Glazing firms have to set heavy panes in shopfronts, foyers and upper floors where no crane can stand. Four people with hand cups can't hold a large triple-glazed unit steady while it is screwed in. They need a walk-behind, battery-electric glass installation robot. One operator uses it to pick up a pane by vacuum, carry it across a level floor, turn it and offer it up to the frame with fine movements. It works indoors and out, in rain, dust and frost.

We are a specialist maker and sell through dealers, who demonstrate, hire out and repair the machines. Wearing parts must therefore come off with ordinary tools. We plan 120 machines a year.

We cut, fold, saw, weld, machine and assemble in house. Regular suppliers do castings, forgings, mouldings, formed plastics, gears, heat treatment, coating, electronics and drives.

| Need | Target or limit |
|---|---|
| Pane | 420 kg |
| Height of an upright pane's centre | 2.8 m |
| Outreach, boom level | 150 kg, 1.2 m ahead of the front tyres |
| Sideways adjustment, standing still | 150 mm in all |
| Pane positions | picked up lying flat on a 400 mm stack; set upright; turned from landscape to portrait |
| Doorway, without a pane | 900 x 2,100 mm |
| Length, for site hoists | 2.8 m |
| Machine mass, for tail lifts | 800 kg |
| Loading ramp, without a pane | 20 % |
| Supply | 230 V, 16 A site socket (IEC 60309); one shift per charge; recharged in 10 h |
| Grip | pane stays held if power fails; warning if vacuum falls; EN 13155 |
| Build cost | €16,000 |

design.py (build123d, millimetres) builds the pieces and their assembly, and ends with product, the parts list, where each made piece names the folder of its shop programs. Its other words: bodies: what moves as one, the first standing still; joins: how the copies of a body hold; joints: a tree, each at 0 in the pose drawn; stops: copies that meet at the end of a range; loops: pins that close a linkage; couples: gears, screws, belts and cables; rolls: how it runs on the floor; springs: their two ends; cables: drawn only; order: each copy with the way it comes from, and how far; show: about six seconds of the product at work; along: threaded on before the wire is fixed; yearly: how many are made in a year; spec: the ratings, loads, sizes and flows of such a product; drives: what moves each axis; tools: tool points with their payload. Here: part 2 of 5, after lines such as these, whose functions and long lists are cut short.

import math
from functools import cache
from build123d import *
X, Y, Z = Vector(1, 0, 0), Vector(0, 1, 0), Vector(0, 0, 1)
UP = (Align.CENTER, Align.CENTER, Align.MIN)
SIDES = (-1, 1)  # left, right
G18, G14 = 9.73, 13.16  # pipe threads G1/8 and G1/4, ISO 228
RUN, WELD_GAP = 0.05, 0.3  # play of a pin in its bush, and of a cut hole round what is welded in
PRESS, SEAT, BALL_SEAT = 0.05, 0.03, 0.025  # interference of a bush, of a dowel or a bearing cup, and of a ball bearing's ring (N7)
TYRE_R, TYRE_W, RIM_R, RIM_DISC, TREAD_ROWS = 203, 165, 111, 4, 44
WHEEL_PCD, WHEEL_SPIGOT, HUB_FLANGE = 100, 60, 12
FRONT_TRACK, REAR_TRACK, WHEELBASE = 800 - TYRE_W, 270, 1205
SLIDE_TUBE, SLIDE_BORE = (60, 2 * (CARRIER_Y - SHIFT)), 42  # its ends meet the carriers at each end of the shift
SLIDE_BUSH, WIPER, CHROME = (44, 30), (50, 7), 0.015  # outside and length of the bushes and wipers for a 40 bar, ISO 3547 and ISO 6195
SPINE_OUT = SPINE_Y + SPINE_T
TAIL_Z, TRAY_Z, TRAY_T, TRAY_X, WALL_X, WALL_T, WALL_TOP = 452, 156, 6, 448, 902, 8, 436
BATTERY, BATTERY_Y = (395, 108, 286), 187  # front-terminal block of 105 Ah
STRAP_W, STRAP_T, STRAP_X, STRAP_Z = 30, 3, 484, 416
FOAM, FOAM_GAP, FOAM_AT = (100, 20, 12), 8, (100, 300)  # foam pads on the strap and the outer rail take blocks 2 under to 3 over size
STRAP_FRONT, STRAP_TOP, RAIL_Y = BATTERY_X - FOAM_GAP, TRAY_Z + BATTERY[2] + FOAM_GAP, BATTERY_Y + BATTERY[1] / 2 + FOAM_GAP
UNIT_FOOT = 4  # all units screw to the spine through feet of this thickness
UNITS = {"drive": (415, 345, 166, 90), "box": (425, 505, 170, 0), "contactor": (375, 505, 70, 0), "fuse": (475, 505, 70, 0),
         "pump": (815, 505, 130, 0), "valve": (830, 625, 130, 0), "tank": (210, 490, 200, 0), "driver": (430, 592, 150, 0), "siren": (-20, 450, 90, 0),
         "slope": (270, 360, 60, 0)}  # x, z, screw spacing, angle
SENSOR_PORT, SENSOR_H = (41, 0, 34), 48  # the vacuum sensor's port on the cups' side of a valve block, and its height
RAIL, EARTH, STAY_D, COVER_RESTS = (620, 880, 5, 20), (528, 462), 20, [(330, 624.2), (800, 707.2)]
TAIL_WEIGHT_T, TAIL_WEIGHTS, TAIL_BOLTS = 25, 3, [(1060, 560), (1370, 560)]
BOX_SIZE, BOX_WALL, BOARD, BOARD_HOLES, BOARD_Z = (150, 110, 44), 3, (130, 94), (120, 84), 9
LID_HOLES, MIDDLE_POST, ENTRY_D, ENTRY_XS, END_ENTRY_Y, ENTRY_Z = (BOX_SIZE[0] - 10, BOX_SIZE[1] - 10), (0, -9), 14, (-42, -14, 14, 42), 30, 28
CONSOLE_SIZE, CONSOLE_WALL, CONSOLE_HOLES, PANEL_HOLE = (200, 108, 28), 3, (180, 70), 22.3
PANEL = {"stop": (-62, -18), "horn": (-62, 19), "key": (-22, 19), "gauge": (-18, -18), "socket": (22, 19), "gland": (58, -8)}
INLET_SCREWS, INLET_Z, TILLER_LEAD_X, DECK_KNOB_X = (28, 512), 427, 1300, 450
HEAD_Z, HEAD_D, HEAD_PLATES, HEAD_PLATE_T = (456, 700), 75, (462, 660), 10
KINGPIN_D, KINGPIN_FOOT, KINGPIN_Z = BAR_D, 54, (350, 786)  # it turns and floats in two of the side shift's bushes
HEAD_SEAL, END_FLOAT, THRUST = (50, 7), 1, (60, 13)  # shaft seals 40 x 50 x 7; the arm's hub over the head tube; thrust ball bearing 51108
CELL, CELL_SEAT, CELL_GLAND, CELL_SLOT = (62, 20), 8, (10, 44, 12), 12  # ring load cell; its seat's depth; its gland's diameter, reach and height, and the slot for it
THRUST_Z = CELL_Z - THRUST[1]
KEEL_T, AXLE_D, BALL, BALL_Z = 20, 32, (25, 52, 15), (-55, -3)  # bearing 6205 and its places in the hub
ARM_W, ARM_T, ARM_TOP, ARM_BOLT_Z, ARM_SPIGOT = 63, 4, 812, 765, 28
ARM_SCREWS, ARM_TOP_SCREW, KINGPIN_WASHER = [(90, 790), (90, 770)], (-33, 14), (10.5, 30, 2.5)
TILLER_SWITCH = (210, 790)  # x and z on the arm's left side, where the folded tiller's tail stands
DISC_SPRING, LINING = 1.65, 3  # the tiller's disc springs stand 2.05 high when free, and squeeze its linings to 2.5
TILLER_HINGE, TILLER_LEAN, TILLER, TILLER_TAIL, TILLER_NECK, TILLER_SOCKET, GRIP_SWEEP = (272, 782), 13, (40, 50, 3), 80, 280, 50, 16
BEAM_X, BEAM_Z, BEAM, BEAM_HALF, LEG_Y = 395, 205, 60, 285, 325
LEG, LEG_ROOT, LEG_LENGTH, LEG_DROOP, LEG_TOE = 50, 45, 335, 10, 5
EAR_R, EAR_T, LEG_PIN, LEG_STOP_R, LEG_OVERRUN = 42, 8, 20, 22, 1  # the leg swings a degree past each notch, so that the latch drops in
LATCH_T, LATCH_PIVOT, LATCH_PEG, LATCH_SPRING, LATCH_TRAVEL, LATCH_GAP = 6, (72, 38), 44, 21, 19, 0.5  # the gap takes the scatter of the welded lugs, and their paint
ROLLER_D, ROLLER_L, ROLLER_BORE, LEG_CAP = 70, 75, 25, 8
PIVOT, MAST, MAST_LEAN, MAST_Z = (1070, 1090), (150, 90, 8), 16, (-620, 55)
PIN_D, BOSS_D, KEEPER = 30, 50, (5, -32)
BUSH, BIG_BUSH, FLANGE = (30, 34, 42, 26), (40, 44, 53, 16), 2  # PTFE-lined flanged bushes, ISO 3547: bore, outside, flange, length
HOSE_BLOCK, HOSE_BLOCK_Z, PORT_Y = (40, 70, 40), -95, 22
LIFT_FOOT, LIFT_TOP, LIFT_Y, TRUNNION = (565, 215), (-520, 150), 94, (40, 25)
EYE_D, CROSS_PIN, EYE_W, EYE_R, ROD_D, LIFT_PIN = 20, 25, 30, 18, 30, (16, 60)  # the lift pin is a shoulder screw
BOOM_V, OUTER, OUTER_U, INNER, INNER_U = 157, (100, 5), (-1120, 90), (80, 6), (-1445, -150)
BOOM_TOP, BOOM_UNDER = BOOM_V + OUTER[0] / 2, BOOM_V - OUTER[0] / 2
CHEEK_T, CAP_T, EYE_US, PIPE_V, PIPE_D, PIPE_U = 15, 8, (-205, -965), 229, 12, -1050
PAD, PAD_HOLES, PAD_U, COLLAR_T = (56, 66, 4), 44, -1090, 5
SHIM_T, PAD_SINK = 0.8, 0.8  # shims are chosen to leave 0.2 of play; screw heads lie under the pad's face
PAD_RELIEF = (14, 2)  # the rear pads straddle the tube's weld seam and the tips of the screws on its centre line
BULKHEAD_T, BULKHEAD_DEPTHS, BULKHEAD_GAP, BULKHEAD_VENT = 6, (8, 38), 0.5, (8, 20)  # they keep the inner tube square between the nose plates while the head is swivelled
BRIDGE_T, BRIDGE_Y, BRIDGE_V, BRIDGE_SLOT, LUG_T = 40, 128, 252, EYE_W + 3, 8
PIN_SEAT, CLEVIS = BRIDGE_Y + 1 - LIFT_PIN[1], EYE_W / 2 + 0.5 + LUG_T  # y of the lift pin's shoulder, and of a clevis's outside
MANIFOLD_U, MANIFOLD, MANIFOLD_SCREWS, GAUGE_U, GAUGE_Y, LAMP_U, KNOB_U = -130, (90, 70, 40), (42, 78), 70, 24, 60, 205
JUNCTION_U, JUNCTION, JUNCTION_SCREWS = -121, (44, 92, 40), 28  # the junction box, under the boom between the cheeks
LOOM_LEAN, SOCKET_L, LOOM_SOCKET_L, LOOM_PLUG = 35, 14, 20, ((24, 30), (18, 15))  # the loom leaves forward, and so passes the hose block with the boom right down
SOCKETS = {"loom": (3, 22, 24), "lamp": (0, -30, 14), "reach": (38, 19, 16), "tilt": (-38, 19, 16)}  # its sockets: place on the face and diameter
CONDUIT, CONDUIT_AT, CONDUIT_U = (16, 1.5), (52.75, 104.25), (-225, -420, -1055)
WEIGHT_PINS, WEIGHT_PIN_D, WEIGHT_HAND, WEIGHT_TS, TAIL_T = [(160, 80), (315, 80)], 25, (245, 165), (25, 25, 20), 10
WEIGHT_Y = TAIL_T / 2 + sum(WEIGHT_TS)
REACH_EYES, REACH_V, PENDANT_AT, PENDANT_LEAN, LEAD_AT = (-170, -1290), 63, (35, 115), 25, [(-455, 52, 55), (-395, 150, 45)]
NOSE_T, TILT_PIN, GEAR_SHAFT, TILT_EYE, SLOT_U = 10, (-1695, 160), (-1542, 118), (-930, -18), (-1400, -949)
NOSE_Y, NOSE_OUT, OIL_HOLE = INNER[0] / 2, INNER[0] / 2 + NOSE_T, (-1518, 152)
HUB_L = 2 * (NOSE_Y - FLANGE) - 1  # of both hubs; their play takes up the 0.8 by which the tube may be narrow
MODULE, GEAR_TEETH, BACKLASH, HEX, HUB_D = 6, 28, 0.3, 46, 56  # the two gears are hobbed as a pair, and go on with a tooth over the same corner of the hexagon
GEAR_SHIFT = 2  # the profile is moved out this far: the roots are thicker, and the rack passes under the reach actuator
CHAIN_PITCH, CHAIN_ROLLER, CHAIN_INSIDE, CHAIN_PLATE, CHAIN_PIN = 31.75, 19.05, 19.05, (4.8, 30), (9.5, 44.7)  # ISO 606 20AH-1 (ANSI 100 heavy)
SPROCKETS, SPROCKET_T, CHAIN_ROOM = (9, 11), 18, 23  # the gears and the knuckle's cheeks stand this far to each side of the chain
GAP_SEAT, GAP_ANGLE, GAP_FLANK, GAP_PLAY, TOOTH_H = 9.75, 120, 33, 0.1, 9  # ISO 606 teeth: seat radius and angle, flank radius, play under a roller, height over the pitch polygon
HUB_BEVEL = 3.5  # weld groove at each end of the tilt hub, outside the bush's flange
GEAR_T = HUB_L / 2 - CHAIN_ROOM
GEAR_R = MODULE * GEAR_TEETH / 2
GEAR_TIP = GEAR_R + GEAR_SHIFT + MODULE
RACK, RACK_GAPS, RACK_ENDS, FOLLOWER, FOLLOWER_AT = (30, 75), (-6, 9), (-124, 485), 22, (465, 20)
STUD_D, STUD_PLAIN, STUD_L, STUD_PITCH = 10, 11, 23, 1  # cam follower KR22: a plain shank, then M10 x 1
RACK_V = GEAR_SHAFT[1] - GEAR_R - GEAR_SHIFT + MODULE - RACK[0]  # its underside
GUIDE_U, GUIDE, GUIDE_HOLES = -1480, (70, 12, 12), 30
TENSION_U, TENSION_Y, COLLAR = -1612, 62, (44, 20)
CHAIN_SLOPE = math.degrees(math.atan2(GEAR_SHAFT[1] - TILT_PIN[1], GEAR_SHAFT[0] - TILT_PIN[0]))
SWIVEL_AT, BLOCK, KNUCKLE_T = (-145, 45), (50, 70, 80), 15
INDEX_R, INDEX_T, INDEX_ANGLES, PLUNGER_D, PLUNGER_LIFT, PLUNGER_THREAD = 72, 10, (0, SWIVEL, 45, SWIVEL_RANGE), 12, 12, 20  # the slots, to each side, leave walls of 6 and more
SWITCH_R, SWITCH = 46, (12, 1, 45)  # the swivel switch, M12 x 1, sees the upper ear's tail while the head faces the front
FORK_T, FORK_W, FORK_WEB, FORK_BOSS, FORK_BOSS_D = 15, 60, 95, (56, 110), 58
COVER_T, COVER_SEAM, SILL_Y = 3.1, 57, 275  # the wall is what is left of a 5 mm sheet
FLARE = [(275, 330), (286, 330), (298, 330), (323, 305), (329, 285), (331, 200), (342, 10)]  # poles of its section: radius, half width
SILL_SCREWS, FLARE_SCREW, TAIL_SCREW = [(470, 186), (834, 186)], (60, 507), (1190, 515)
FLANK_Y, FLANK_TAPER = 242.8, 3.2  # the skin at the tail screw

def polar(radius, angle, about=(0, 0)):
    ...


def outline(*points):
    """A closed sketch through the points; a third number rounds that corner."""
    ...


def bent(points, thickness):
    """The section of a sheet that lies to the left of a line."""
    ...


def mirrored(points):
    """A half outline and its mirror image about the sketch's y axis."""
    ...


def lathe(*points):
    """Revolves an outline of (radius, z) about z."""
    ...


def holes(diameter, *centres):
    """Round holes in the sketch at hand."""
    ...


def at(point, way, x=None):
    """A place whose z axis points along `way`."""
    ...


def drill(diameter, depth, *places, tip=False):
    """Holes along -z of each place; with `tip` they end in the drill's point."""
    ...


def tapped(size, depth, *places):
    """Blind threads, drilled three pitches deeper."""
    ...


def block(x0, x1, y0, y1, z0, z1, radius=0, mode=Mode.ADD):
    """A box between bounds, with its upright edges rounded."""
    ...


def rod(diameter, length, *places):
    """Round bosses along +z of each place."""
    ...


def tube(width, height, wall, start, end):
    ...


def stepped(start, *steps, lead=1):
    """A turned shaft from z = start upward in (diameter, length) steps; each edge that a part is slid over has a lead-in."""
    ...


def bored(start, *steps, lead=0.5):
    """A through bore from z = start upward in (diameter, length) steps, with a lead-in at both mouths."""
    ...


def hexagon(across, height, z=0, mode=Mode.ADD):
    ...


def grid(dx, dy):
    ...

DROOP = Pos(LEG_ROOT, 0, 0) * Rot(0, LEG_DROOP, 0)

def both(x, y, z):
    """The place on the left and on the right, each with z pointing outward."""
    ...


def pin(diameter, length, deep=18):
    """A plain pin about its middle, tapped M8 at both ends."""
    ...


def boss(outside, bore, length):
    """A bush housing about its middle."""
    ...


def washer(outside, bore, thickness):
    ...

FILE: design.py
def make_head_tube():
    """Each end takes a bush and a seal. The load cell lies in the lower mouth, with its gland in an open slot."""
    length = HEAD_Z[1] - HEAD_Z[0]
    with BuildPart() as part:
        stepped(0, (HEAD_D, length))
        bored(0, (CELL[0], CELL_SEAT), HEAD_SEAL, SLIDE_BUSH, (SLIDE_BORE, length - CELL_SEAT - 2 * (HEAD_SEAL[1] + SLIDE_BUSH[1])), SLIDE_BUSH, HEAD_SEAL)
        block(-HEAD_D / 2, 0, -CELL_SLOT / 2, CELL_SLOT / 2, 0, CELL_SEAT, mode=Mode.SUBTRACT)
    return part.part


def stay(skin, taper=0):
    """A post from the spine to the inside of a cover, square to it; z = 0 is the cover's outside."""
    length = (skin - SPINE_OUT) / math.cos(math.radians(taper))
    with BuildPart() as part:
        rod(STAY_D, length + 2 - COVER_T, Pos(0, 0, -length - 2))
        split(bisect_by=Plane.XY.offset(-length).rotated((0, -taper, 0)))
        tapped(6, 16, Pos(0, 0, -COVER_T))
    return part.part


def make_front_stay():
    return stay(FLARE[0][1])


def make_rear_stay():
    return stay(FLANK_Y, FLANK_TAPER)


def make_cover_rest():
    """Takes the weight of a hand on the cover's top edge."""
    with BuildPart() as part:
        rod(16, 25, Pos())
    return part.part


def make_mast():
    with BuildPart() as part:
        tube(*MAST, *MAST_Z)
        drill(BOSS_D, 200, at((0, 100, 0), Y))
        front = [at((-MAST[0] / 2, y, HOSE_BLOCK_Z + z), -X) for y, z in ((-PORT_Y, 0), (PORT_Y, 0), (0, -11), (0, 11))]
        drill(22, 10, *front[:2])
        drill(5, 10, *front[2:])
    return part.part


def make_pivot_boss():
    return boss(BOSS_D - 0.2, BUSH[1], OUTER[0] - 2 * FLANGE - 1)


def make_lashing_eye():
    with BuildPart() as part:
        with BuildSketch():
            add(outline((0, -28), (46, -24, 22), (46, 24, 22), (0, 28)))
            holes(26, (24, 0))
        extrude(amount=8)
    return part.part


def make_tail_weight():
    """Counterweight under the tail of the cover."""
    with BuildPart() as part:
        with BuildSketch():
            add(outline((1000, 470, 15), (1415, 470, 15), (1415, 632, 15), (1240, 680, 100), (1000, 712, 15)))
            holes(36, (TAIL_SCREW[0] - 8, TAIL_SCREW[1]))
            holes(12, *TAIL_BOLTS)
        extrude(amount=TAIL_WEIGHT_T)
    return part.part


def make_battery_strap():
    back = WALL_X + WALL_T
    with BuildPart() as part:
        extrude(Plane.XZ * bent([(STRAP_X - 14, TRAY_Z), (STRAP_FRONT, TRAY_Z, 6), (STRAP_FRONT, STRAP_TOP, 3), (back, STRAP_TOP, 3), (back, STRAP_Z - 14)], STRAP_T), STRAP_W / 2, both=True)
        drill(7, 6, Pos(STRAP_X, 0, TRAY_Z + 4), at((back + 4, 0, STRAP_Z), X))
    return part.part


def make_foam_pad():
    with BuildPart() as part:
        Box(*FOAM, align=UP)
    return part.part


# ---------------------------------------------------------------- steering and tiller
def make_kingpin():
    with BuildPart() as part:
        stepped(KINGPIN_Z[0], (KINGPIN_FOOT, THRUST_Z - KINGPIN_Z[0]), (KINGPIN_D - RUN, KINGPIN_Z[1] - THRUST_Z))
        tapped(10, 18, Pos(0, 0, KINGPIN_Z[1]))
        drill(8.5, 60, at((0, 30, ARM_BOLT_Z), Y))
    return part.part


def make_keel():
    foot = KINGPIN_FOOT / 2 + 0.2
    with BuildPart() as part:
        with BuildSketch():
            add(outline((-45, TYRE_R - 45, 30), (45, TYRE_R - 45, 30), (140, 290, 10), (140, 345, 10), (72, 420), (72, TAIL_Z - 8, 5), (foot + 12, TAIL_Z - 8, 5), (foot + 12, 420), (foot, 420),
                        (foot, KINGPIN_Z[0]), (-foot, KINGPIN_Z[0]), (-foot, 420), (-72, 420, 10), (-140, 345, 10), (-140, 290, 10)))
            holes(AXLE_D + WELD_GAP, (0, TYRE_R))
        extrude(amount=KEEL_T)
    return part.part


def make_rear_axle():
    shoulder, end = REAR_TRACK / 2 + BALL_Z[0], REAR_TRACK / 2 + BALL_Z[1] + BALL[2] - 0.3
    with BuildPart() as part:
        stepped(-end, (BALL[0], end - shoulder), (AXLE_D, 2 * shoulder), (BALL[0], end - shoulder), lead=0.5)
        tapped(8, 18, *[at((0, 0, s * end), s * Z) for s in SIDES])
    return part.part


def make_rear_hub():
    seat = -RIM_DISC / 2
    with BuildPart() as part:
        stepped(BALL_Z[0], (70, seat - HUB_FLANGE - BALL_Z[0]), (128, HUB_FLANGE), (WHEEL_SPIGOT - 0.1, 22))
        bored(BALL_Z[0], (BALL[1] - BALL_SEAT, BALL[2]), (45, BALL_Z[1] - BALL_Z[0] - BALL[2]), (BALL[1] - BALL_SEAT, seat + 22 - BALL_Z[1]))
        drill(12, HUB_FLANGE, *[Pos(*polar(WHEEL_PCD / 2, 90 * k), seat) for k in range(4)])
    return part.part


def make_hub_spacer():
    return boss(AXLE_D, BALL[0] + 0.2, BALL_Z[1] - BALL_Z[0] - BALL[2])


def make_hub_cap():
    with BuildPart() as part:
        lathe((24, 13), (BALL[1] / 2 + 0.15, 13), (BALL[1] / 2 + 0.15, 20), (28, 20), (26, 40, 5), (0, 41), (0, 38), (24, 37))
    return part.part


def make_arm_hub():
    """The screw draws its floor hard onto the kingpin's end. It then stands clear of the head tube, so that no tightening reaches the load cell."""
    bottom, top, half = HEAD_Z[1] + END_FLOAT, ARM_TOP - ARM_T, ARM_W / 2 - ARM_T
    with BuildPart() as part:
        lathe((0, bottom), (half, bottom), (half, top - 5), (half - 5, top), (ARM_SPIGOT / 2, top), (ARM_SPIGOT / 2, ARM_TOP - 1), (ARM_SPIGOT / 2 - 1, ARM_TOP), (0, ARM_TOP))
        bored(bottom, (KINGPIN_D, KINGPIN_Z[1] - bottom), (11, ARM_TOP - KINGPIN_Z[1]))
        drill(8.5, 80, at((0, 40, ARM_BOLT_Z), Y))
    return part.part


def half_arm():
    """The right half of the steering arm; the two are welded along the middle of the web."""
    half, lean = ARM_W / 2 - ARM_T, math.radians(TILLER_LEAN)
    under = ARM_TOP - ARM_T
    edge = TILLER_HINGE[0] + (under - TILLER_HINGE[1]) * math.tan(lean) - TILLER[0] / 2 / math.cos(lean)  # the raised tiller stops here
    with BuildPart() as part:
        extrude(Plane.YZ.offset(-42) * bent([(0, under), (half, under, ARM_T), (half, 680)], ARM_T), 360, dir=X)
        extrude(Plane.XZ * outline((-42, 820), (edge, 820), (edge, under - 8), (302, under - 8, 8), (280, 692, 8), (-42, 756, 8)), 40, both=True, mode=Mode.INTERSECT)
        drill(ARM_SPIGOT + WELD_GAP, 10, Pos(0, 0, ARM_TOP))
        drill(9, 80, at((0, 40, ARM_BOLT_Z), Y))
        drill(12.2, 80, at((TILLER_HINGE[0], 40, TILLER_HINGE[1]), Y))
        drill(5, ARM_T, Pos(*ARM_TOP_SCREW, ARM_TOP))
    return part.part


def arm_screws():
    return [at((x, ARM_W / 2, z), Y) for x, z in ARM_SCREWS]


def make_right_arm():
    with BuildPart() as part:
        add(half_arm())
        drill(5, ARM_T, *arm_screws())
    return part.part


def make_left_arm():
    with BuildPart() as part:
        add(half_arm())
        mirror(about=Plane.XZ, mode=Mode.REPLACE)
        drill(SWITCH[0], ARM_T, at((TILLER_SWITCH[0], -ARM_W / 2, TILLER_SWITCH[1]), -Y))
    return part.part


def make_switch_boss():
    """Tapped together with the arm's side; the two are as thick as the index plate, so that the same switch fits."""
    return washer(22, SWITCH[0], INDEX_T - ARM_T)


def make_disc_spring():
    """Two of them press the tiller's linings with 2.9 kN, which holds 30 Nm against the 10 of its weight."""
    with BuildPart() as part:
        lathe((6.1, DISC_SPRING - 1.5), (12.5, 0), (12.5, 1.5), (6.1, DISC_SPRING))
    return part.part


def make_tiller():
    with BuildPart() as part:
        tube(*TILLER, -TILLER_TAIL, TILLER_NECK + TILLER_SOCKET)
        drill(12.2, 80, at((0, 40, 0), Y))
        drill(6.6, 60, at((30, 0, TILLER_NECK + 25), X))
    return part.part


def make_tiller_head():
    """Moulded head with its two loop grips."""
    rows = [(0, 0, 62, 72, 12), (50, -2, 76, 88, 16), (130, -8, 84, 104, 20), (200, -14, 88, 112, 22), (248, -18, 80, 108, 20)]  # z, x, depth, width, corner
    skin, under = ([Pos(x, 0, z) * RectangleRounded(depth - 2 * inset, width - 2 * inset, corner - inset) for z, x, depth, width, corner in rows] for inset in (0, 1.2))
    with BuildPart(mode=Mode.PRIVATE) as seam:  # between its two shells
        extrude(Plane.XZ * outline((25, 4), (27, 4), (15, 244), (13, 244)), 60, both=True)
        loft(under, mode=Mode.SUBTRACT)
    with BuildPart() as part:
        loft(skin)
        add(seam.part, mode=Mode.SUBTRACT)
        drill(22, 12, *both(-28, 60, 122))
        rod(16, 5, *both(-28, 48, 122))  # horn buttons
        for s in SIDES:
            with BuildLine(Plane.YZ.offset(-12).rotated((0, 0, -s * GRIP_SWEEP))) as grip:
                FilletPolyline((s * 30, 172), (s * 195, 178), (s * 178, 85), (s * 20, 42), radius=34)
            with BuildSketch(Plane(grip.line @ 0, z_dir=grip.line % 0)):
                Circle(16)
            sweep(path=grip.line)
        block(-TILLER[0] / 2 - 0.2, TILLER[0] / 2 + 0.2, -TILLER[1] / 2 - 0.2, TILLER[1] / 2 + 0.2, 0, TILLER_SOCKET, 6, Mode.SUBTRACT)
        drill(30, 40, Pos(0, 0, TILLER_SOCKET + 40))
        drill(6.6, 90, at((45, 0, 25), X))
        drill(18, 15, *[at((s * (TILLER[0] / 2 + 21), 0, 25), s * X) for s in SIDES])
        drill(30, 12, *both(-14, 62, 216))
    return part.part


def make_belly_button():
    with BuildPart() as part:
        extrude(Plane.XZ * outline((-58, 248), (24, 248), (26, 262, 8), (-12, 280, 60), (-58, 274, 10)), 50, both=True)
        fillet(part.edges().filter_by(lambda e: abs(e.center().Y) > 49 and e.center().Z > 250), 6)
    return part.part


def make_butterfly():
    with BuildPart() as part:
        rod(29.8, 10, Pos())
        extrude(Pos(0, 0, 9) * outline(*mirrored([(0, 17, 20), (22, 12, 10), (48, 16, 6), (46, -2, 6), (20, -16, 20)])), 30)
    return part.part


# ---------------------------------------------------------------- stabilisers: x runs outward along the leg
def make_beam():
    with BuildPart() as part:
        tube(BEAM, BEAM, 4, -BEAM_HALF, BEAM_HALF)
    return part.part


def ear(upper):
    """x outward, y rearward; the upper one has the stop slot and two notches for the latch."""
    with BuildPart() as part:
        with BuildSketch():
            add(outline((-95, -22, 5), (-20, -36), (-20, 36), (-95, 22, 5)))
            Circle(EAR_R)
            holes(LEG_PIN + 0.2, (0, 0))
            if upper:
                SlotArc(Edge.make_circle(LEG_STOP_R, start_angle=-LEG_TOE - LEG_OVERRUN, end_angle=90 + LEG_OVERRUN), 8.2, mode=Mode.SUBTRACT)
                with Locations(*[Rot(0, 0, angle) * Pos(EAR_R, 0) for angle in (-LEG_TOE - LEG_OVERRUN / 2, 90 + LEG_OVERRUN / 2)]):
                    Rectangle(18, LATCH_T + 1.8, mode=Mode.SUBTRACT)
        extrude(amount=EAR_T)
    return part.part


def make_upper_ear():
    return ear(True)


def make_lower_ear():
    return ear(False)


def make_leg_block():
    with BuildPart() as part:
        block(-LEG / 2, LEG_ROOT, -LEG / 2, LEG / 2, 0.5 - BEAM / 2, BEAM / 2 - 0.5)
        drill(LEG_PIN, BEAM, Pos(0, 0, BEAM / 2))
        drill(8 - SEAT, BEAM, Pos(LEG_STOP_R, 0, BEAM / 2))
    return part.part


def make_leg_tube():
    """Along z, its top toward -x."""
    with BuildPart() as part:
        tube(LEG, LEG, 4, -10, LEG_LENGTH)
        split(bisect_by=Plane.XY.rotated((0, -LEG_DROOP, 0)))
        drill(6, 6, at((-LEG / 2, 0, LATCH_PEG), -X))
    return part.part


def make_leg_cap():
    with BuildPart() as part:
        with BuildSketch():
            RectangleRounded(LEG, LEG, 8)
            holes(ROLLER_BORE + 0.2, (0, 0))
        extrude(amount=LEG_CAP)
    return part.part


def make_roller_stub():
    with BuildPart() as part:
        stepped(-6, (ROLLER_BORE - 0.2, 6 + LEG_CAP + ROLLER_L + 1))
        tapped(8, 18, Pos(0, 0, LEG_CAP + ROLLER_L + 1))
    return part.part


def make_roller():
    with BuildPart() as part:
        stepped(0, (ROLLER_D, ROLLER_L), lead=4)
        bored(0, (ROLLER_BORE, ROLLER_L))
    return part.part


def make_leg_pin():
    return pin(LEG_PIN, BEAM + 2 * EAR_T + 0.4)


def make_latch():
    def over_peg(along, up):
        return tuple((DROOP * Pos(LATCH_PEG + along, 0, LEG / 2 + LATCH_SPRING + up)).position)[::2]

    rest = BEAM / 2 - 0.5  # the nose lies on the leg's block
    with BuildPart() as part:
        with BuildSketch():
            add(outline((EAR_R - 7, rest), (LEG_ROOT + 4, rest), (LATCH_PIVOT[0] + 8, rest), over_peg(-8, 0), over_peg(-1.5, 0), over_peg(-1.5, -3), over_peg(1.5, -3), over_peg(1.5, 0), over_peg(8, 0),
                        (150, 33), (150, 40), (LATCH_PIVOT[0] + 15, 50, 60), (EAR_R - 7, 44, 4)))
            holes(6.2, LATCH_PIVOT)
        extrude(amount=LATCH_T)
    return part.part


def make_latch_lug():
    foot = [tuple((DROOP * Pos(x, 0, LEG / 2)).position)[::2] for x in (10, 34)]
    with BuildPart() as part:
        with BuildSketch():
            add(outline(*foot, (foot[1][0], LATCH_PIVOT[1] + 11, 9), (foot[0][0], LATCH_PIVOT[1] + 11, 9)))
            holes(6.5, LATCH_PIVOT)
        extrude(amount=5)
    return part.part


# ---------------------------------------------------------------- electrics and vacuum plant under the covers
def foot(name, width):
    """The mounting foot of a unit, with its two holes along x."""
    spacing = UNITS[name][2]
    block(-spacing / 2 - 9, spacing / 2 + 9, -width / 2, width / 2, 0, UNIT_FOOT, 5)
    drill(6.6, UNIT_FOOT, *[Pos(end * spacing / 2, 0, UNIT_FOOT) for end in SIDES])


def make_battery():
    length, width, height = BATTERY
    with BuildPart() as part:
        block(0, length, -width / 2, width / 2, 0, height, 5)
        for s in SIDES:
            block(0, 45, s * 22, s * width, height - 24, height, mode=Mode.SUBTRACT)
            rod(16, 10, Pos(22, s * 38, height - 24))  # M8 terminal
    return part.part


def make_traction_controller():
    with BuildPart() as part:
        foot("drive", 120)
        block(-70, 70, -58, 58, UNIT_FOOT, 48, 8)
        rod(14, 12, *[Pos(45, y, 48) for y in (-39, -13, 13, 39)])
        block(-55, -35, -25, 25, 48, 58, 2)
    return part.part


def make_actuator_driver():
    with BuildPart() as part:
        foot("driver", 70)
        block(-64, 64, -34, 34, UNIT_FOOT, 40, 4)
        block(-60, 60, -8, 8, 40, 50, 1)  # row of keyed sockets
    return part.part


def make_charger():
    with BuildPart() as part:
        foot("drive", 120)
        block(-70, 70, -58, 58, UNIT_FOOT, 58, 6)
        for y in range(-48, 49, 12):
            block(-64, 64, y - 1.5, y + 1.5, 58, 70)
    return part.part


def make_contactor():
    with BuildPart() as part:
        foot("contactor", 50)
        block(-24, 24, -24, 24, UNIT_FOOT, 62, 6)
        rod(13, 12, Pos(-12, 0, 62), Pos(12, 0, 62))
    return part.part


def make_fuse_box():
    """The battery's stud, and one behind each fuse: the drives' in the middle, the vacuum rail's above it and the charger's below."""
    with BuildPart() as part:
        foot("fuse", 34)
        block(-26, 26, -26, 26, UNIT_FOOT, 30, 3)
        rod(13, 12, Pos(-15, 0, 30), Pos(15, 0, 30))
        rod(9, 12, *[Pos(-15, s * 19, 30) for s in SIDES])
    return part.part


def make_overload_sensor():
    """Ring load cell. Its hub stands on the thrust bearing and its rim carries the head tube; the lead leaves by a gland toward -x."""
    bore, step, rim, height = KINGPIN_D / 2 + 1, HEAD_SEAL[0] / 2 + 1, CELL[0] / 2 - 0.1, CELL[1]
    gland, reach, level = CELL_GLAND
    with BuildPart() as part:
        lathe((bore, 0), (step, 0), (step, 1.5), (rim, 1.5), (rim, height - 0.5), (rim - 0.5, height), (step, height), (step, height - 1.5), (bore, height - 1.5))
        rod(gland, reach - step, at((-step, 0, level), -X))
    return part.part


def make_slope_sensor():
    with BuildPart() as part:
        foot("slope", 40)
        block(-20, 20, -20, 20, UNIT_FOOT, 28, 4)
        rod(12, 12, at((0, -20, 16), -Y))  # keyed socket
    return part.part


def make_vacuum_sensor():
    with BuildPart() as part:
        stepped(-8, (G18, 8), (17, SENSOR_H - 12), (12, 12), lead=0.5)
        hexagon(17, 9)
        drill(3, 10, at((0, 0, -8), -Z))
    return part.part


def make_swivel_switch():
    """Its face looks along z; its hexagon seats under the index plate, at z = 0."""
    diameter, _, length = SWITCH
    with BuildPart() as part:
        stepped(INDEX_T - length, (7, 8), (diameter, length - 8), lead=0.5)
        hexagon(17, 4, -4)
    return part.part


def make_siren():
    """It sounds out through the front wheel arch."""
    with BuildPart() as part:
        foot("siren", 40)
        lathe((0, UNIT_FOOT), (28, UNIT_FOOT), (28, 30), (35, 48), (33, 48), (22, 32), (8, 32), (5, 44), (0, 45))
    return part.part


def make_earth_lug():
    with BuildPart() as part:
        add(washer(12, 6.4, 1))
        block(5, 10, -3, 3, 0, 1)
        rod(6, 12, at((9, 0, 3), X))
    return part.part


def make_pump():
    with BuildPart() as part:
        foot("pump", 60)
        block(-54, -8, -32, 32, UNIT_FOOT, 80, 8)
        rod(56, 62, at((-8, 0, 31), X))
        rod(10, 14, Pos(-40, 0, 80), Pos(-22, 0, 80))
    return part.part


def make_valve_block():
    with BuildPart() as part:
        foot("valve", 40)
        block(-55, 55, -18, 18, UNIT_FOOT, SENSOR_PORT[2], 2)
        rod(24, 24, *[Pos(x, 0, SENSOR_PORT[2]) for x in (-37, -11, 15)])  # release coil, grip coil and the pump's vacuum switch
        block(-47, 25, -8, 8, 58, 66, 3)  # their common plug
        tapped(G18, 10, Pos(SENSOR_PORT))
    return part.part


def make_reservoir():
    with BuildPart() as part:
        foot("tank", 40)
        revolve(Pos(0, 0, 42) * outline((-88, 0), (88, 0), (88, 40, 25), (-88, 40, 25)), Axis((0, 0, 42), X))
        rod(12, 16, Pos(50, 0, 78))
    return part.part


def board_posts():
    return [*grid(*BOARD_HOLES), MIDDLE_POST]


def box_entries():
    return [*[place for x in ENTRY_XS for place in both(x, BOX_SIZE[1] / 2, ENTRY_Z)], at((-BOX_SIZE[0] / 2, END_ENTRY_Y, ENTRY_Z), -X)]


def make_control_box():
    length, width, height = BOX_SIZE
    with BuildPart() as part:
        block(-length / 2, length / 2, -width / 2, width / 2, 0, height, 5)
        block(BOX_WALL - length / 2, length / 2 - BOX_WALL, BOX_WALL - width / 2, width / 2 - BOX_WALL, BOX_WALL, height, 2, Mode.SUBTRACT)
        spacing = UNITS["box"][2]
        for end in SIDES:
            block(end * (length / 2 - 1), end * (spacing / 2 + 8), -12, 12, 0, UNIT_FOOT)
        drill(6.6, UNIT_FOOT, *[Pos(end * spacing / 2, 0, UNIT_FOOT) for end in SIDES])
        rod(9, height, *[Pos(x, y) for x, y in grid(*LID_HOLES)])
        rod(8, BOARD_Z, *[Pos(x, y) for x, y in board_posts()])
        drill(2.3, 12, *[Pos(x, y, height) for x, y in grid(*LID_HOLES)])
        drill(2.3, BOARD_Z, *[Pos(x, y, BOARD_Z) for x, y in board_posts()])
        drill(ENTRY_D, BOX_WALL, *box_entries())
    return part.part


def make_box_lid():
    with BuildPart() as part:
        with BuildSketch():
            RectangleRounded(*BOX_SIZE[:2], 5)
            holes(3.3, *grid(*LID_HOLES))
        extrude(amount=2)
    return part.part


def make_control_board():
    with BuildPart() as part:
        with BuildSketch():
            Rectangle(*BOARD)
            holes(3.2, *board_posts())
        extrude(amount=1.6)
    return part.part


def make_inlet():
    """Appliance inlet IEC 60309, 16 A, for the charger, under the tail; x = 0 is the tail plate's inner face."""
    mouth = at((26, 0, INLET_Z), X)
    with BuildPart() as part:
        block(-14, 0, -22, 22, INLET_Z, INLET_SCREWS[1] + 12, 2)
        rod(48, 54, mouth * Pos(0, 0, -54))
        drill(43.5, 37, mouth)
        for angle, diameter in ((30, 5), (150, 5), (270, 7)):
            rod(diameter, 36, mouth * Pos(*polar(8.75, angle), -37))
        drill(5, 12, *[at((0, s * INLET_SCREWS[0] / 2, INLET_SCREWS[1]), X) for s in SIDES])
    return part.part


# ---------------------------------------------------------------- console
def make_console():
    length, width, height = CONSOLE_SIZE
    with BuildPart() as part:
        block(-length / 2, length / 2, -width / 2, width / 2, 0, height, 8)
        fillet(part.edges().group_by(Axis.Z)[-1], 4)
        block(CONSOLE_WALL - length / 2, length / 2 - CONSOLE_WALL, CONSOLE_WALL - width / 2, width / 2 - CONSOLE_WALL, 0, height - CONSOLE_WALL, 5, Mode.SUBTRACT)
        rod(13, height - 1, *[Pos(x, y) for x, y in grid(*CONSOLE_HOLES)])
        drill(4.5, height, *[Pos(x, y, height) for x, y in grid(*CONSOLE_HOLES)])
        drill(8, 2, *[Pos(x, y, height) for x, y in grid(*CONSOLE_HOLES)])
        drill(PANEL_HOLE, 5, *[Pos(x, y, height) for x, y in PANEL.values()])
    return part.part


def panel_part(*head):
    """Something for a 22 mm panel hole, from the (radius, z) outline of its head."""
    with BuildPart() as part:
        lathe((0, -40), (11, -40), (11, 0), *head)
    return part.part


def make_stop_button():
    return panel_part((15, 0), (15, 8), (10, 10), (10, 18), (20, 20), (20, 29, 5), (0, 32))


def make_horn_button():
    return panel_part((15, 0), (15, 8, 2), (11, 9), (11, 13, 2), (0, 13))


def make_key_switch():
    with BuildPart() as part:
        add(panel_part((15, 0), (13, 8), (0, 8)))
        block(-11, 11, -2, 2, 8, 34, 1.5)
    return part.part


def make_battery_gauge():
    return panel_part((16, 0), (15, 5), (0, 5))


def make_pendant_socket():
    return panel_part((14, 0), (14, 14), (11, 16), (10, 36), (0, 36))


def make_loom_gland():
    with BuildPart() as part:
        add(panel_part((15, 0), (15, 14), (12, 24), (0, 24)))
        drill(16.5, 70, Pos(0, 0, 25))
    return part.part


def make_panel_nut():
    with BuildPart() as part:
        hexagon(27, 5)
        drill(22, 5, Pos(0, 0, 5))
    return part.part


# ---------------------------------------------------------------- outer boom: outlines are (u, v)
def make_outer_tube():
    """Along z = u, its top toward +y."""
    with BuildPart() as part:
        tube(OUTER[0], OUTER[0], OUTER[1], *OUTER_U)
        drill(5, 8, *[Rot(0, 0, 90 * k) * at((s * PAD_HOLES / 2, OUTER[0] / 2, PAD_U), Y) for k in range(4) for s in SIDES])
        drill(5, 8, at((0, OUTER[0] / 2, LAMP_U), Y), *[at((0, OUTER[0] / 2, MANIFOLD_U + u), Y) for u in MANIFOLD_SCREWS])
        drill(5, 8, *[at((0, -OUTER[0] / 2, JUNCTION_U + s * JUNCTION_SCREWS / 2), -Y) for s in SIDES])
    return part.part


def make_cheek():
    back = OUTER_U[1] + CAP_T
    with BuildPart() as part:
        with BuildSketch():
            add(outline((-205, BOOM_TOP - 2, 20), (back, BOOM_TOP - 2), (back, 33), (186, -65, 3), (-30, -65, 30), (-243, 155, 15)))
            holes(PIN_D, (0, 0))
            holes(KEEPER[0], (0, KEEPER[1]))
        extrude(amount=CHEEK_T)
    return part.part

def make_pivot_pin():
    return pin(PIN_D, OUTER[0] + 2 * CHEEK_T + 0.4)


def make_boom_cap():
    half = OUTER[0] / 2
    with BuildPart() as part:
        with BuildSketch():
            add(outline(*mirrored([(half, BOOM_UNDER), (half, BOOM_TOP + 42, 16), (half - 34, BOOM_TOP + 42, 16), (half - 34, BOOM_TOP + 4, 4)])))
            holes(14, *[(s * (half - 17), BOOM_TOP + 22) for s in SIDES])
        extrude(amount=CAP_T)
    return part.part


def weight_holes(diameter):
    holes(diameter, *WEIGHT_PINS)
    with Locations(WEIGHT_HAND):
        SlotOverall(120, 38, mode=Mode.SUBTRACT)


def make_tail_plate():
    front = OUTER_U[1] + CAP_T
    with BuildPart() as part:
        with BuildSketch():
            add(outline((front, BOOM_TOP), (378, BOOM_TOP, 15), (378, 30, 25), (130, 30, 20), (front, BOOM_UNDER)))
            weight_holes(WEIGHT_PIN_D + WELD_GAP)
        extrude(amount=TAIL_T)
        drill(6, BOOM_TOP - WEIGHT_HAND[1], at((KNOB_U, BOOM_TOP, TAIL_T / 2), Y))
    return part.part


def weight(thickness):
    with BuildPart() as part:
        with BuildSketch():
            add(outline((104, BOOM_TOP, 10), (378, BOOM_TOP, 15), (378, 30, 25), (290, -65, 25), (194, -65, 10), (104, 35, 10)))
            weight_holes(WEIGHT_PIN_D + 1)
        extrude(amount=thickness)
    return part.part


def make_inner_weight():
    return weight(WEIGHT_TS[0])


def make_outer_weight():
    return weight(WEIGHT_TS[-1])


def make_weight_pin():
    with BuildPart() as part:
        rod(WEIGHT_PIN_D, 2 * WEIGHT_Y + 36, Pos(0, 0, -WEIGHT_Y - 18))
    return part.part


def make_weight_collar():
    with BuildPart() as part:
        add(boss(40, WEIGHT_PIN_D + 0.2, 16))
        drill(8, 12, at((20, 0, 0), X))
    return part.part


def make_lifting_eye():
    with BuildPart() as part:
        with BuildSketch():
            add(outline((-42, BOOM_TOP), (42, BOOM_TOP), (36, 337, 35), (-36, 337, 35)))
            with Locations((0, 296)):
                SlotOverall(46, 34, rotation=90, mode=Mode.SUBTRACT)
            holes(PIPE_D + 1, *[(s * PORT_Y, PIPE_V) for s in SIDES])
        extrude(amount=15)
    return part.part


def make_bridge():
    """Straddles the boom; each lift rod's eye lies in a slot, on a pin that bears on both sides."""
    notch, inner, outer = OUTER[0] / 2 + 1, LIFT_Y - BRIDGE_SLOT / 2, LIFT_Y + BRIDGE_SLOT / 2
    low, roof = LIFT_TOP[1] - 22, LIFT_TOP[1] + 30
    mouths = [at((s * BRIDGE_Y, LIFT_TOP[1], BRIDGE_T / 2), s * X) for s in SIDES]
    with BuildPart() as part:
        with BuildSketch():
            add(outline(*mirrored([(notch, BOOM_TOP, 10), (notch, low), (inner, low), (inner, roof, 10), (outer, roof, 10), (outer, low), (BRIDGE_Y, low), (BRIDGE_Y, 200, 20), (72, BRIDGE_V, 20)])))
            holes(PIPE_D + 1, *[(s * PORT_Y, PIPE_V) for s in SIDES])
        extrude(amount=BRIDGE_T)
        drill(LIFT_PIN[0] + 0.25, BRIDGE_Y - PIN_SEAT, *mouths)
        drill(12, BRIDGE_Y - notch, *mouths)
    return part.part


def make_shoulder_screw(d, length):
    thread, thread_length, head, height = {8: (6, 11, 13, 5.5), 16: (12, 18, 24, 11)}[d]
    with BuildPart() as part:
        stepped(-length - thread_length, (thread, thread_length), (d, length), (head, height), lead=0.5)
        hexagon(d / 2, height, 0.4 * height, Mode.SUBTRACT)
    return part.part


def clevis_lug(height):
    """One side of a clevis for an actuator's eye, which lies `height` under its root."""
    with BuildPart() as part:
        with BuildSketch():
            add(outline((-22, height), (-20, -20, 19), (20, -20, 19), (22, height)))
            holes(EYE_D + 0.25, (0, 0))
        extrude(amount=LUG_T)
    return part.part


def make_reach_lug():
    return clevis_lug(BOOM_UNDER - REACH_V)


def make_clevis_pin():
    return pin(EYE_D, 2 * CLEVIS + 0.4, 16)


def make_rack_lug():
    return clevis_lug(RACK_V - TILT_EYE[1])


def pad_sized(thickness, width, hole):
    with BuildPart() as part:
        with BuildSketch():
            RectangleRounded(PAD[0], width, 3)
            holes(hole, *[(0, s * PAD_HOLES / 2) for s in SIDES])
        extrude(amount=thickness)
    return part.part


def make_collar_plate():
    return pad_sized(COLLAR_T, 76, 5.5)


def make_pad_shim():
    return pad_sized(SHIM_T, PAD[1], 5.5)


def make_front_pad():
    return pad_sized(PAD[2], PAD[1], 5.2)  # the screws' tips peg it


def make_rear_pad():
    with BuildPart() as part:
        add(pad_sized(PAD[2], PAD[1], 5.5))
        with Locations(*[(0, s * PAD_HOLES / 2, PAD[2]) for s in SIDES]):
            CounterSinkHole(2.75, 5.6 + PAD_SINK, counter_sink_angle=90)
        block(-PAD[0], PAD[0], -PAD_RELIEF[0] / 2, PAD_RELIEF[0] / 2, PAD[2] - PAD_RELIEF[1], PAD[2], mode=Mode.SUBTRACT)
    return part.part


def pipe(diameter, wall, length):
    with BuildPart() as part:
        with BuildSketch():
            Circle(diameter / 2)
            holes(diameter - 2 * wall, (0, 0))
        extrude(amount=length)
    return part.part


def make_short_conduit():
    return pipe(*CONDUIT, CONDUIT_U[0] - CONDUIT_U[1])


def make_long_conduit():
    return pipe(*CONDUIT, CONDUIT_U[0] - CONDUIT_U[2])


def make_conduit_bush():
    with BuildPart() as part:
        stepped(-8, (CONDUIT[0] - 2 * CONDUIT[1] + 0.2, 8), (CONDUIT[0], 2), lead=0.4)
        bored(-8, (10.8, 10))
    return part.part


def socket(name):
    """The mouth of a socket of the junction box: the lamp's points down, the actuators' forward, and the loom's between the two."""
    a, b, _ = SOCKETS[name]
    if name == "loom":
        return Pos(a, b, JUNCTION[2]) * Rot(0, -LOOM_LEAN, 0) * Pos(0, 0, LOOM_SOCKET_L)
    return Pos(a, b, JUNCTION[2] + SOCKET_L) if name == "lamp" else at((-JUNCTION[0] / 2 - SOCKET_L, a, b), -X)


def make_junction_box():
    """z points down from the boom, x to the rear."""
    length, width, height = JUNCTION
    with BuildPart() as part:
        block(-length / 2, length / 2, -width / 2, width / 2, 0, height, 3)
        for name, (_, _, diameter) in SOCKETS.items():
            rod(diameter, 2 * SOCKET_L + 2, socket(name) * Rot(180, 0, 0))
        drill(SOCKETS["loom"][2] - 4, 12, socket("loom"))
        drill(5.5, height, *[Pos(s * JUNCTION_SCREWS / 2, 0, height) for s in SIDES])
    return part.part


def make_loom_plug():
    """Screwed into its socket, whose mouth is at z = 0; the loom leaves through its boot."""
    with BuildPart() as part:
        stepped(-10, (SOCKETS["loom"][2] - 4, 10), *LOOM_PLUG)
        drill(14, LOOM_PLUG[1][1], Pos(0, 0, sum(length for _, length in LOOM_PLUG)))
    return part.part


def make_vacuum_pipe():
    return pipe(PIPE_D, 1.5, MANIFOLD_U + 12 - PIPE_U)


def make_manifold():
    """Two separate galleries: hose at the side, gauge on top, pipe in front."""
    length, width, height = MANIFOLD
    level = PIPE_V - BOOM_TOP
    with BuildPart() as part:
        block(0, length, -width / 2, width / 2, 0, height)
        drill(PIPE_D + 0.1, 12, *[at((0, s * PORT_Y, level), -X) for s in SIDES], tip=True)
        drill(6, GAUGE_U, *[at((0, s * PORT_Y, level), -X) for s in SIDES], tip=True)
        tapped(G14, 10, *both(26, width / 2, level), *[Pos(GAUGE_U, s * GAUGE_Y, height) for s in SIDES])
        drill(5.5, height, *[Pos(u, 0, height) for u in MANIFOLD_SCREWS])
    return part.part


def make_hose_block():
    """Takes both circuits out through the mast's front wall; z points away from it."""
    depth, width, height = HOSE_BLOCK
    with BuildPart() as part:
        block(-width / 2, width / 2, -height / 2, height / 2, 0, depth)
        drill(8, 26, *[at((s * PORT_Y, 0, 0), -Z) for s in SIDES], tip=True)
        tapped(G14, 13, *[at((s * PORT_Y, 0, 0), -Z) for s in SIDES])
        tapped(G14, 11, *[at((s * width / 2, 0, 27), s * X) for s in SIDES])
        drill(5.5, depth, Pos(0, -11, depth), Pos(0, 11, depth))
    return part.part


def make_hose_elbow():
    """Swivel elbow with a crimped tail, which leaves along x."""
    with BuildPart() as part:
        stepped(-9, (G14, 9), (15, 42))
        hexagon(19, 9)
        hexagon(17, 10, 14)
        rod(13, 22, at((0, 0, 35), X))
        rod(20, 34, at((20, 0, 35), X))
        drill(6, 46, at((0, 0, -9), -Z))
        drill(6, 56, at((54, 0, 35), X))
    return part.part


def make_pipe_coupler():
    with BuildPart() as part:
        stepped(-14, (18, 34), (14, 26))
        hexagon(18, 8, 6)
        bored(-14, (PIPE_D, 14), (8, 46))
    return part.part


def make_y_piece():
    """One port up along z, two down."""
    legs = [Pos(s * 7.5, 0, -22) for s in SIDES]
    with BuildPart() as part:
        extrude(Plane.XZ * outline(*mirrored([(13, -6), (13, -2), (6, 8)])), 6, both=True)
        rod(14, 18, Pos(0, 0, 4), *legs)
        drill(8, 16, Pos(0, 0, 22), *[leg * Rot(180, 0, 0) for leg in legs])
    return part.part


def make_gauge():
    with BuildPart() as part:
        stepped(-9, (G14, 9), (12, 32))
        hexagon(14, 12, 4)
        rod(42, 24, at((-12, 0, 50), X))
        drill(37, 3, at((12, 0, 50), X))
    return part.part


def make_gauge_dial():
    with BuildPart() as part:
        rod(37, 1, Pos())
        block(-3, 15, -0.6, 0.6, 1, 1.8)
    return part.part


def make_lamp():
    with BuildPart() as part:
        stepped(-5, (5, 5), (24, 8), lead=0.5)
        with Locations(at((0, -42, 22), Y)):
            Cylinder(18, 84, align=UP)
        fillet(part.edges().filter_by(lambda e: abs(e.center().Y) > 41), 4)
    return part.part


def make_tail_knob():
    with BuildPart() as part:
        stepped(-12, (6, 12), (10, 14), lead=0.5)
        with Locations((0, 0, 21)):
            Sphere(11)
    return part.part


def make_pendant():
    with BuildPart() as part:
        extrude(outline(*mirrored([(18, -82, 10), (32, -20, 150), (29, 80, 14)])), 22)
        fillet(part.edges().group_by(Axis.Z)[-1], 4)
        rod(12, 22, at((0, -80, 11), -Y))
    return part.part


def make_keypad():
    with BuildPart() as part:
        extrude(outline(*mirrored([(13, -72, 6), (26, -20, 120), (23, 72, 8)])), 1)
        for row in range(5):
            half = 20 - 6 * (row == 0)
            block(-half, -1, 27 * row - 58, 27 * row - 43, 1, 4, 2)
            block(1, half, 27 * row - 58, 27 * row - 43, 1, 4, 2)
    return part.part


def make_mains_coupler():
    """IEC 60309, 16 A; it hangs from z = 0."""
    with BuildPart() as part:
        lathe((0, 0), (10, 0), (13, -22), (20, -30), (22, -85), (26, -88), (26, -96), (21.5, -96), (21.5, -133), (0, -133))
        drill(8, 22, Location())
    return part.part


def make_mains_plug():
    """IEC 60309, 16 A; it hangs from z = 0."""
    with BuildPart() as part:
        lathe((0, 0), (10, 0), (13, -22), (20, -30), (24, -50), (24, -120), (21.75, -120), (21.75, -83), (0, -83))
        for angle, diameter in ((30, 5), (150, 5), (270, 7)):
            rod(diameter, 36, Pos(*polar(8.75, angle), -119))
        drill(8, 22, Location())
    return part.part


# ---------------------------------------------------------------- inner boom and tilt drive
def make_inner_tube():
    with BuildPart() as part:
        tube(INNER[0], INNER[0], INNER[1], *INNER_U)
        drill(5, 9, *[Rot(0, 0, 90 * k) * at((s * PAD_HOLES / 2, INNER[0] / 2, INNER_U[1] - 30), Y) for k in range(4) for s in SIDES])
    return part.part


def make_bulkhead():
    """Its top is toward +y. It stands on the tube's floor, with play for the tube's tolerance; the hole vents and drains."""
    size = INNER[0] - 2 * (INNER[1] + BULKHEAD_GAP)
    with BuildPart() as part:
        with BuildSketch():
            RectangleRounded(size, size, INNER[1])
            holes(BULKHEAD_VENT[0], (0, -BULKHEAD_VENT[1]))
        extrude(amount=BULKHEAD_T)
    return part.part


def make_nose_plate():
    tip, root, top, tail = TILT_PIN[0] - 46, INNER_U[0] + 75, BOOM_TOP + 1, TILT_EYE[0] + 30
    with BuildPart() as part:
        with BuildSketch():
            add(outline((root, top, 8), (tip, top, 46), (tip, TILT_PIN[1] - 20, 40), (-1485, -40, 30), (tail, -40, 15), (tail, 88, 25), (root, 88, 10)))
            with Locations((sum(SLOT_U) / 2, FOLLOWER_AT[1])):
                SlotOverall(SLOT_U[1] - SLOT_U[0], FOLLOWER + 0.4, mode=Mode.SUBTRACT)
            with Locations(TILT_PIN):
                SlotCenterToCenter(8, PIN_D + 0.2, mode=Mode.SUBTRACT)  # the pin slides here to tension the chain
            holes(PIN_D, GEAR_SHAFT)
            holes(CROSS_PIN + 0.2, TILT_EYE, (REACH_EYES[1], REACH_V))
            holes(10, (-1190, REACH_V - 5))
            holes(6.6, OIL_HOLE, *[(GUIDE_U + s * GUIDE_HOLES / 2, RACK_V - GUIDE[2] / 2) for s in SIDES])
        extrude(amount=NOSE_T)
    return part.part


def make_nose_tie():
    with BuildPart() as part:
        block(INNER_U[0] + 8, INNER_U[0] + 72, -NOSE_Y, NOSE_Y, 0, NOSE_T)
    return part.part


def make_tension_lug():
    with BuildPart() as part:
        block(-12.5, 12.5, -17.5, 17.5, 0, 20)
        drill(12, 20, Pos(TENSION_Y - NOSE_OUT - 12.5, 0, 20))
    return part.part


def make_tension_collar():
    return boss(COLLAR[0], PIN_D + 0.1, COLLAR[1])


def make_tilt_pin():
    return pin(PIN_D, 2 * (NOSE_OUT + COLLAR[1]) - 0.4)


def make_cross_pin():
    return pin(CROSS_PIN, 2 * NOSE_OUT + 0.4)


def make_eye_spacer():
    return boss(32, CROSS_PIN + 0.3, NOSE_Y - EYE_W / 2 - 0.5)


def stud_seats():
    """The followers' holes in the rack: reamed for the shank, tapped beyond it."""
    return both(FOLLOWER_AT[1] - RACK_V - RACK[0] / 2, RACK[1] / 2, FOLLOWER_AT[0])


def make_rack():
    """Along z, teeth toward +x; the gap at z = 0 is in mesh."""
    height, width = RACK
    line, slope = height / 2 - MODULE, math.tan(math.radians(20))
    half = lambda x: math.pi * MODULE / 4 + BACKLASH / 2 + (x - line) * slope
    root, tip = line - 1.25 * MODULE, height / 2 + 1
    with BuildPart() as part:
        block(-height / 2, height / 2, -width / 2, width / 2, *RACK_ENDS)
        with BuildSketch(Plane.XZ):
            with Locations(*[(0, k * math.pi * MODULE) for k in range(RACK_GAPS[0], RACK_GAPS[1] + 1)]):
                add(outline((root, -half(root)), (tip, -half(tip)), (tip, half(tip)), (root, half(root))))
        extrude(amount=width, both=True, mode=Mode.SUBTRACT)
        drill(STUD_D, STUD_L + 2, *stud_seats())
        drill(STUD_D - STUD_PITCH, STUD_L + 5, *stud_seats(), tip=True)
    return part.part


def make_rack_guide():
    with BuildPart() as part:
        block(-GUIDE[1] / 2, GUIDE[1] / 2, -GUIDE[2] / 2, GUIDE[2] / 2, -GUIDE[0] / 2, GUIDE[0] / 2)
        drill(6, 20, *[at((10, 0, s * GUIDE_HOLES / 2), X) for s in SIDES])
    return part.part


def make_cam_follower():
    with BuildPart() as part:
        stepped(-STUD_L, (STUD_D, STUD_L), (15, 1), (FOLLOWER, 12), lead=0.5)
        hexagon(5, 6, 8, Mode.SUBTRACT)
    return part.part


def make_gear():
    base, tip, root = GEAR_R * math.cos(math.radians(20)), GEAR_TIP, GEAR_R + GEAR_SHIFT - 1.25 * MODULE
    thickness = math.pi * MODULE / 2 + 2 * GEAR_SHIFT * math.tan(math.radians(20)) - BACKLASH
    involute = lambda r: math.degrees(math.sqrt(r * r / base ** 2 - 1) - math.acos(base / r)) if r > base else 0
    half = lambda r: math.degrees(thickness / 2 / GEAR_R) + involute(GEAR_R) - involute(r)
    radii, step = [root + (tip - root) * k / 5 for k in range(6)], 360 / GEAR_TEETH
    with BuildPart() as part:
        with BuildSketch():
            with BuildLine():
                for angle in (k * step for k in range(GEAR_TEETH)):
                    Spline(*[polar(r, angle - half(r)) for r in radii])
                    RadiusArc(polar(tip, angle - half(tip)), polar(tip, angle + half(tip)), -tip)
                    Spline(*[polar(r, angle + half(r)) for r in radii[::-1]])
                    RadiusArc(polar(root, angle + half(root)), polar(root, angle + step - half(root)), -root)
            make_face()
        extrude(amount=GEAR_T)
        hexagon(HEX + 0.1, GEAR_T, mode=Mode.SUBTRACT)
    return part.part


def pitch_radius(teeth):
    return CHAIN_PITCH / 2 / math.sin(math.pi / teeth)


def sprocket(teeth, phase=0):
    """Each gap is a roller seat with two flanks that open from it, so that the teeth share the chain's pull."""
    root = pitch_radius(teeth) - CHAIN_ROLLER / 2 - GAP_PLAY
    with BuildSketch(mode=Mode.PRIVATE) as gap:
        with BuildLine():
            seat = CenterArc((root + GAP_SEAT, 0), GAP_SEAT, 180 - GAP_ANGLE / 2, GAP_ANGLE)
            upper, lower = JernArc(seat @ 0, -(seat % 0), GAP_FLANK, 30), JernArc(seat @ 1, seat % 1, GAP_FLANK, -30)
            Polyline(upper @ 1, (2 * root, 0), lower @ 1)
        make_face()
    with BuildSketch() as sketch:
        RegularPolygon(pitch_radius(teeth) * math.cos(math.pi / teeth) + TOOTH_H, teeth, major_radius=False, rotation=phase)
        with PolarLocations(0, teeth, phase):
            add(gap.sketch, mode=Mode.SUBTRACT)
    return sketch.sketch


def sprocket_blank():
    """The small sprocket and its hub as turned; the bevel at each end leads a gear onto its hexagon."""
    tip, hub, end = pitch_radius(SPROCKETS[0]) + 7, HUB_D / 2, HUB_L / 2
    half = [(tip, SPROCKET_T / 2), (hub, SPROCKET_T / 2), (hub, end - 2), (HEX / 2 - 0.5, end), (0, end)]
    with BuildPart() as part:
        lathe(*[(r, -z) for r, z in half[::-1]], *half)
        bored(-end, (BUSH[1], HUB_L))
    return part.part


def make_small_sprocket():
    """One piece with the hub that carries both gears."""
    with BuildPart(mode=Mode.PRIVATE) as milled:
        extrude(sprocket(SPROCKETS[0], CHAIN_SLOPE + 90), SPROCKET_T / 2, both=True)
        rod(HUB_D, 2 * CHAIN_ROOM, Pos(0, 0, -CHAIN_ROOM))
        hexagon(HEX, HUB_L, -HUB_L / 2)
    with BuildPart() as part:
        add(sprocket_blank())
        add(milled.part, mode=Mode.INTERSECT)
    return part.part


def make_large_sprocket():
    with BuildPart() as part:
        extrude(sprocket(SPROCKETS[1], 180), SPROCKET_T, dir=Z)
        drill(BOSS_D, SPROCKET_T, Pos(0, 0, SPROCKET_T))
    return part.part


def make_chain():
    """20 links about the tilt pin; the gear shaft lies along +x."""
    apart, (plate, height) = math.dist(TILT_PIN, GEAR_SHAFT), CHAIN_PLATE
    large = [Vector(polar(pitch_radius(SPROCKETS[1]), 180 + k * 360 / SPROCKETS[1])) for k in range(-3, 4)]
    small = [Vector(polar(pitch_radius(SPROCKETS[0]), k * 360 / SPROCKETS[0], (apart, 0))) for k in range(-2, 3)]
    run = lambda a, b: [a + (b - a) * (k / 5) for k in range(1, 5)]
    rollers = large + run(large[-1], small[0]) + small + run(small[-1], large[0])
    with BuildPart() as part:
        with BuildSketch(Plane.XY.offset(CHAIN_INSIDE / 2), Plane.XY.offset(-CHAIN_INSIDE / 2 - 2 * plate)):
            with Locations(*rollers):
                Circle(height / 2)
            for a, b in zip(rollers, rollers[1:] + rollers[:1]):
                with Locations((a + b) / 2):
                    Rectangle(CHAIN_PITCH, height - 5, rotation=math.degrees(math.atan2(b.Y - a.Y, b.X - a.X)))
        extrude(amount=2 * plate)
        with Locations(*rollers):
            Cylinder(CHAIN_ROLLER / 2, CHAIN_INSIDE)
            Cylinder(CHAIN_PIN[0] / 2, CHAIN_PIN[1])
    return part.part


def make_gear_shaft():
    """It stands still; the sprocket's two bushes carry 49 kN on it, at 34 MPa."""
    return pin(PIN_D, 2 * NOSE_OUT + 0.4)


# ---------------------------------------------------------------- head
def make_knuckle_cheek():
    front, low, high = SWIVEL_AT[0] + BLOCK[0] / 2, SWIVEL_AT[1] - BLOCK[2] / 2, SWIVEL_AT[1] + BLOCK[2] / 2 - INDEX_T
    stop = SWIVEL_AT[0] + FORK_W / 2  # the fork's lower ear meets this tab at each end of the swivel
    with BuildPart() as part:
        with BuildSketch():
            add(outline((40, -40, 38), (40, 40, 38), (-72, high, 20), (front, high), (front, low), (stop, low), (stop, low - 13), (-25, -40, 38)))
            holes(BOSS_D, (0, 0))
        extrude(amount=KNUCKLE_T)
    return part.part


def make_tilt_hub():
    """Its ends lie in the cheeks, and are bevelled for the welds that carry the tilt torque."""
    with BuildPart() as part:
        stepped(-HUB_L / 2, (BOSS_D - 0.2, HUB_L), lead=HUB_BEVEL)
        bored(-HUB_L / 2, (BUSH[1], HUB_L))
    return part.part


def make_swivel_block():
    with BuildPart() as part:
        block(-BLOCK[0] / 2, BLOCK[0] / 2, -BLOCK[1] / 2, BLOCK[1] / 2, -BLOCK[2] / 2, BLOCK[2] / 2)
        drill(BUSH[1], BLOCK[2], Pos(0, 0, BLOCK[2] / 2))
    return part.part
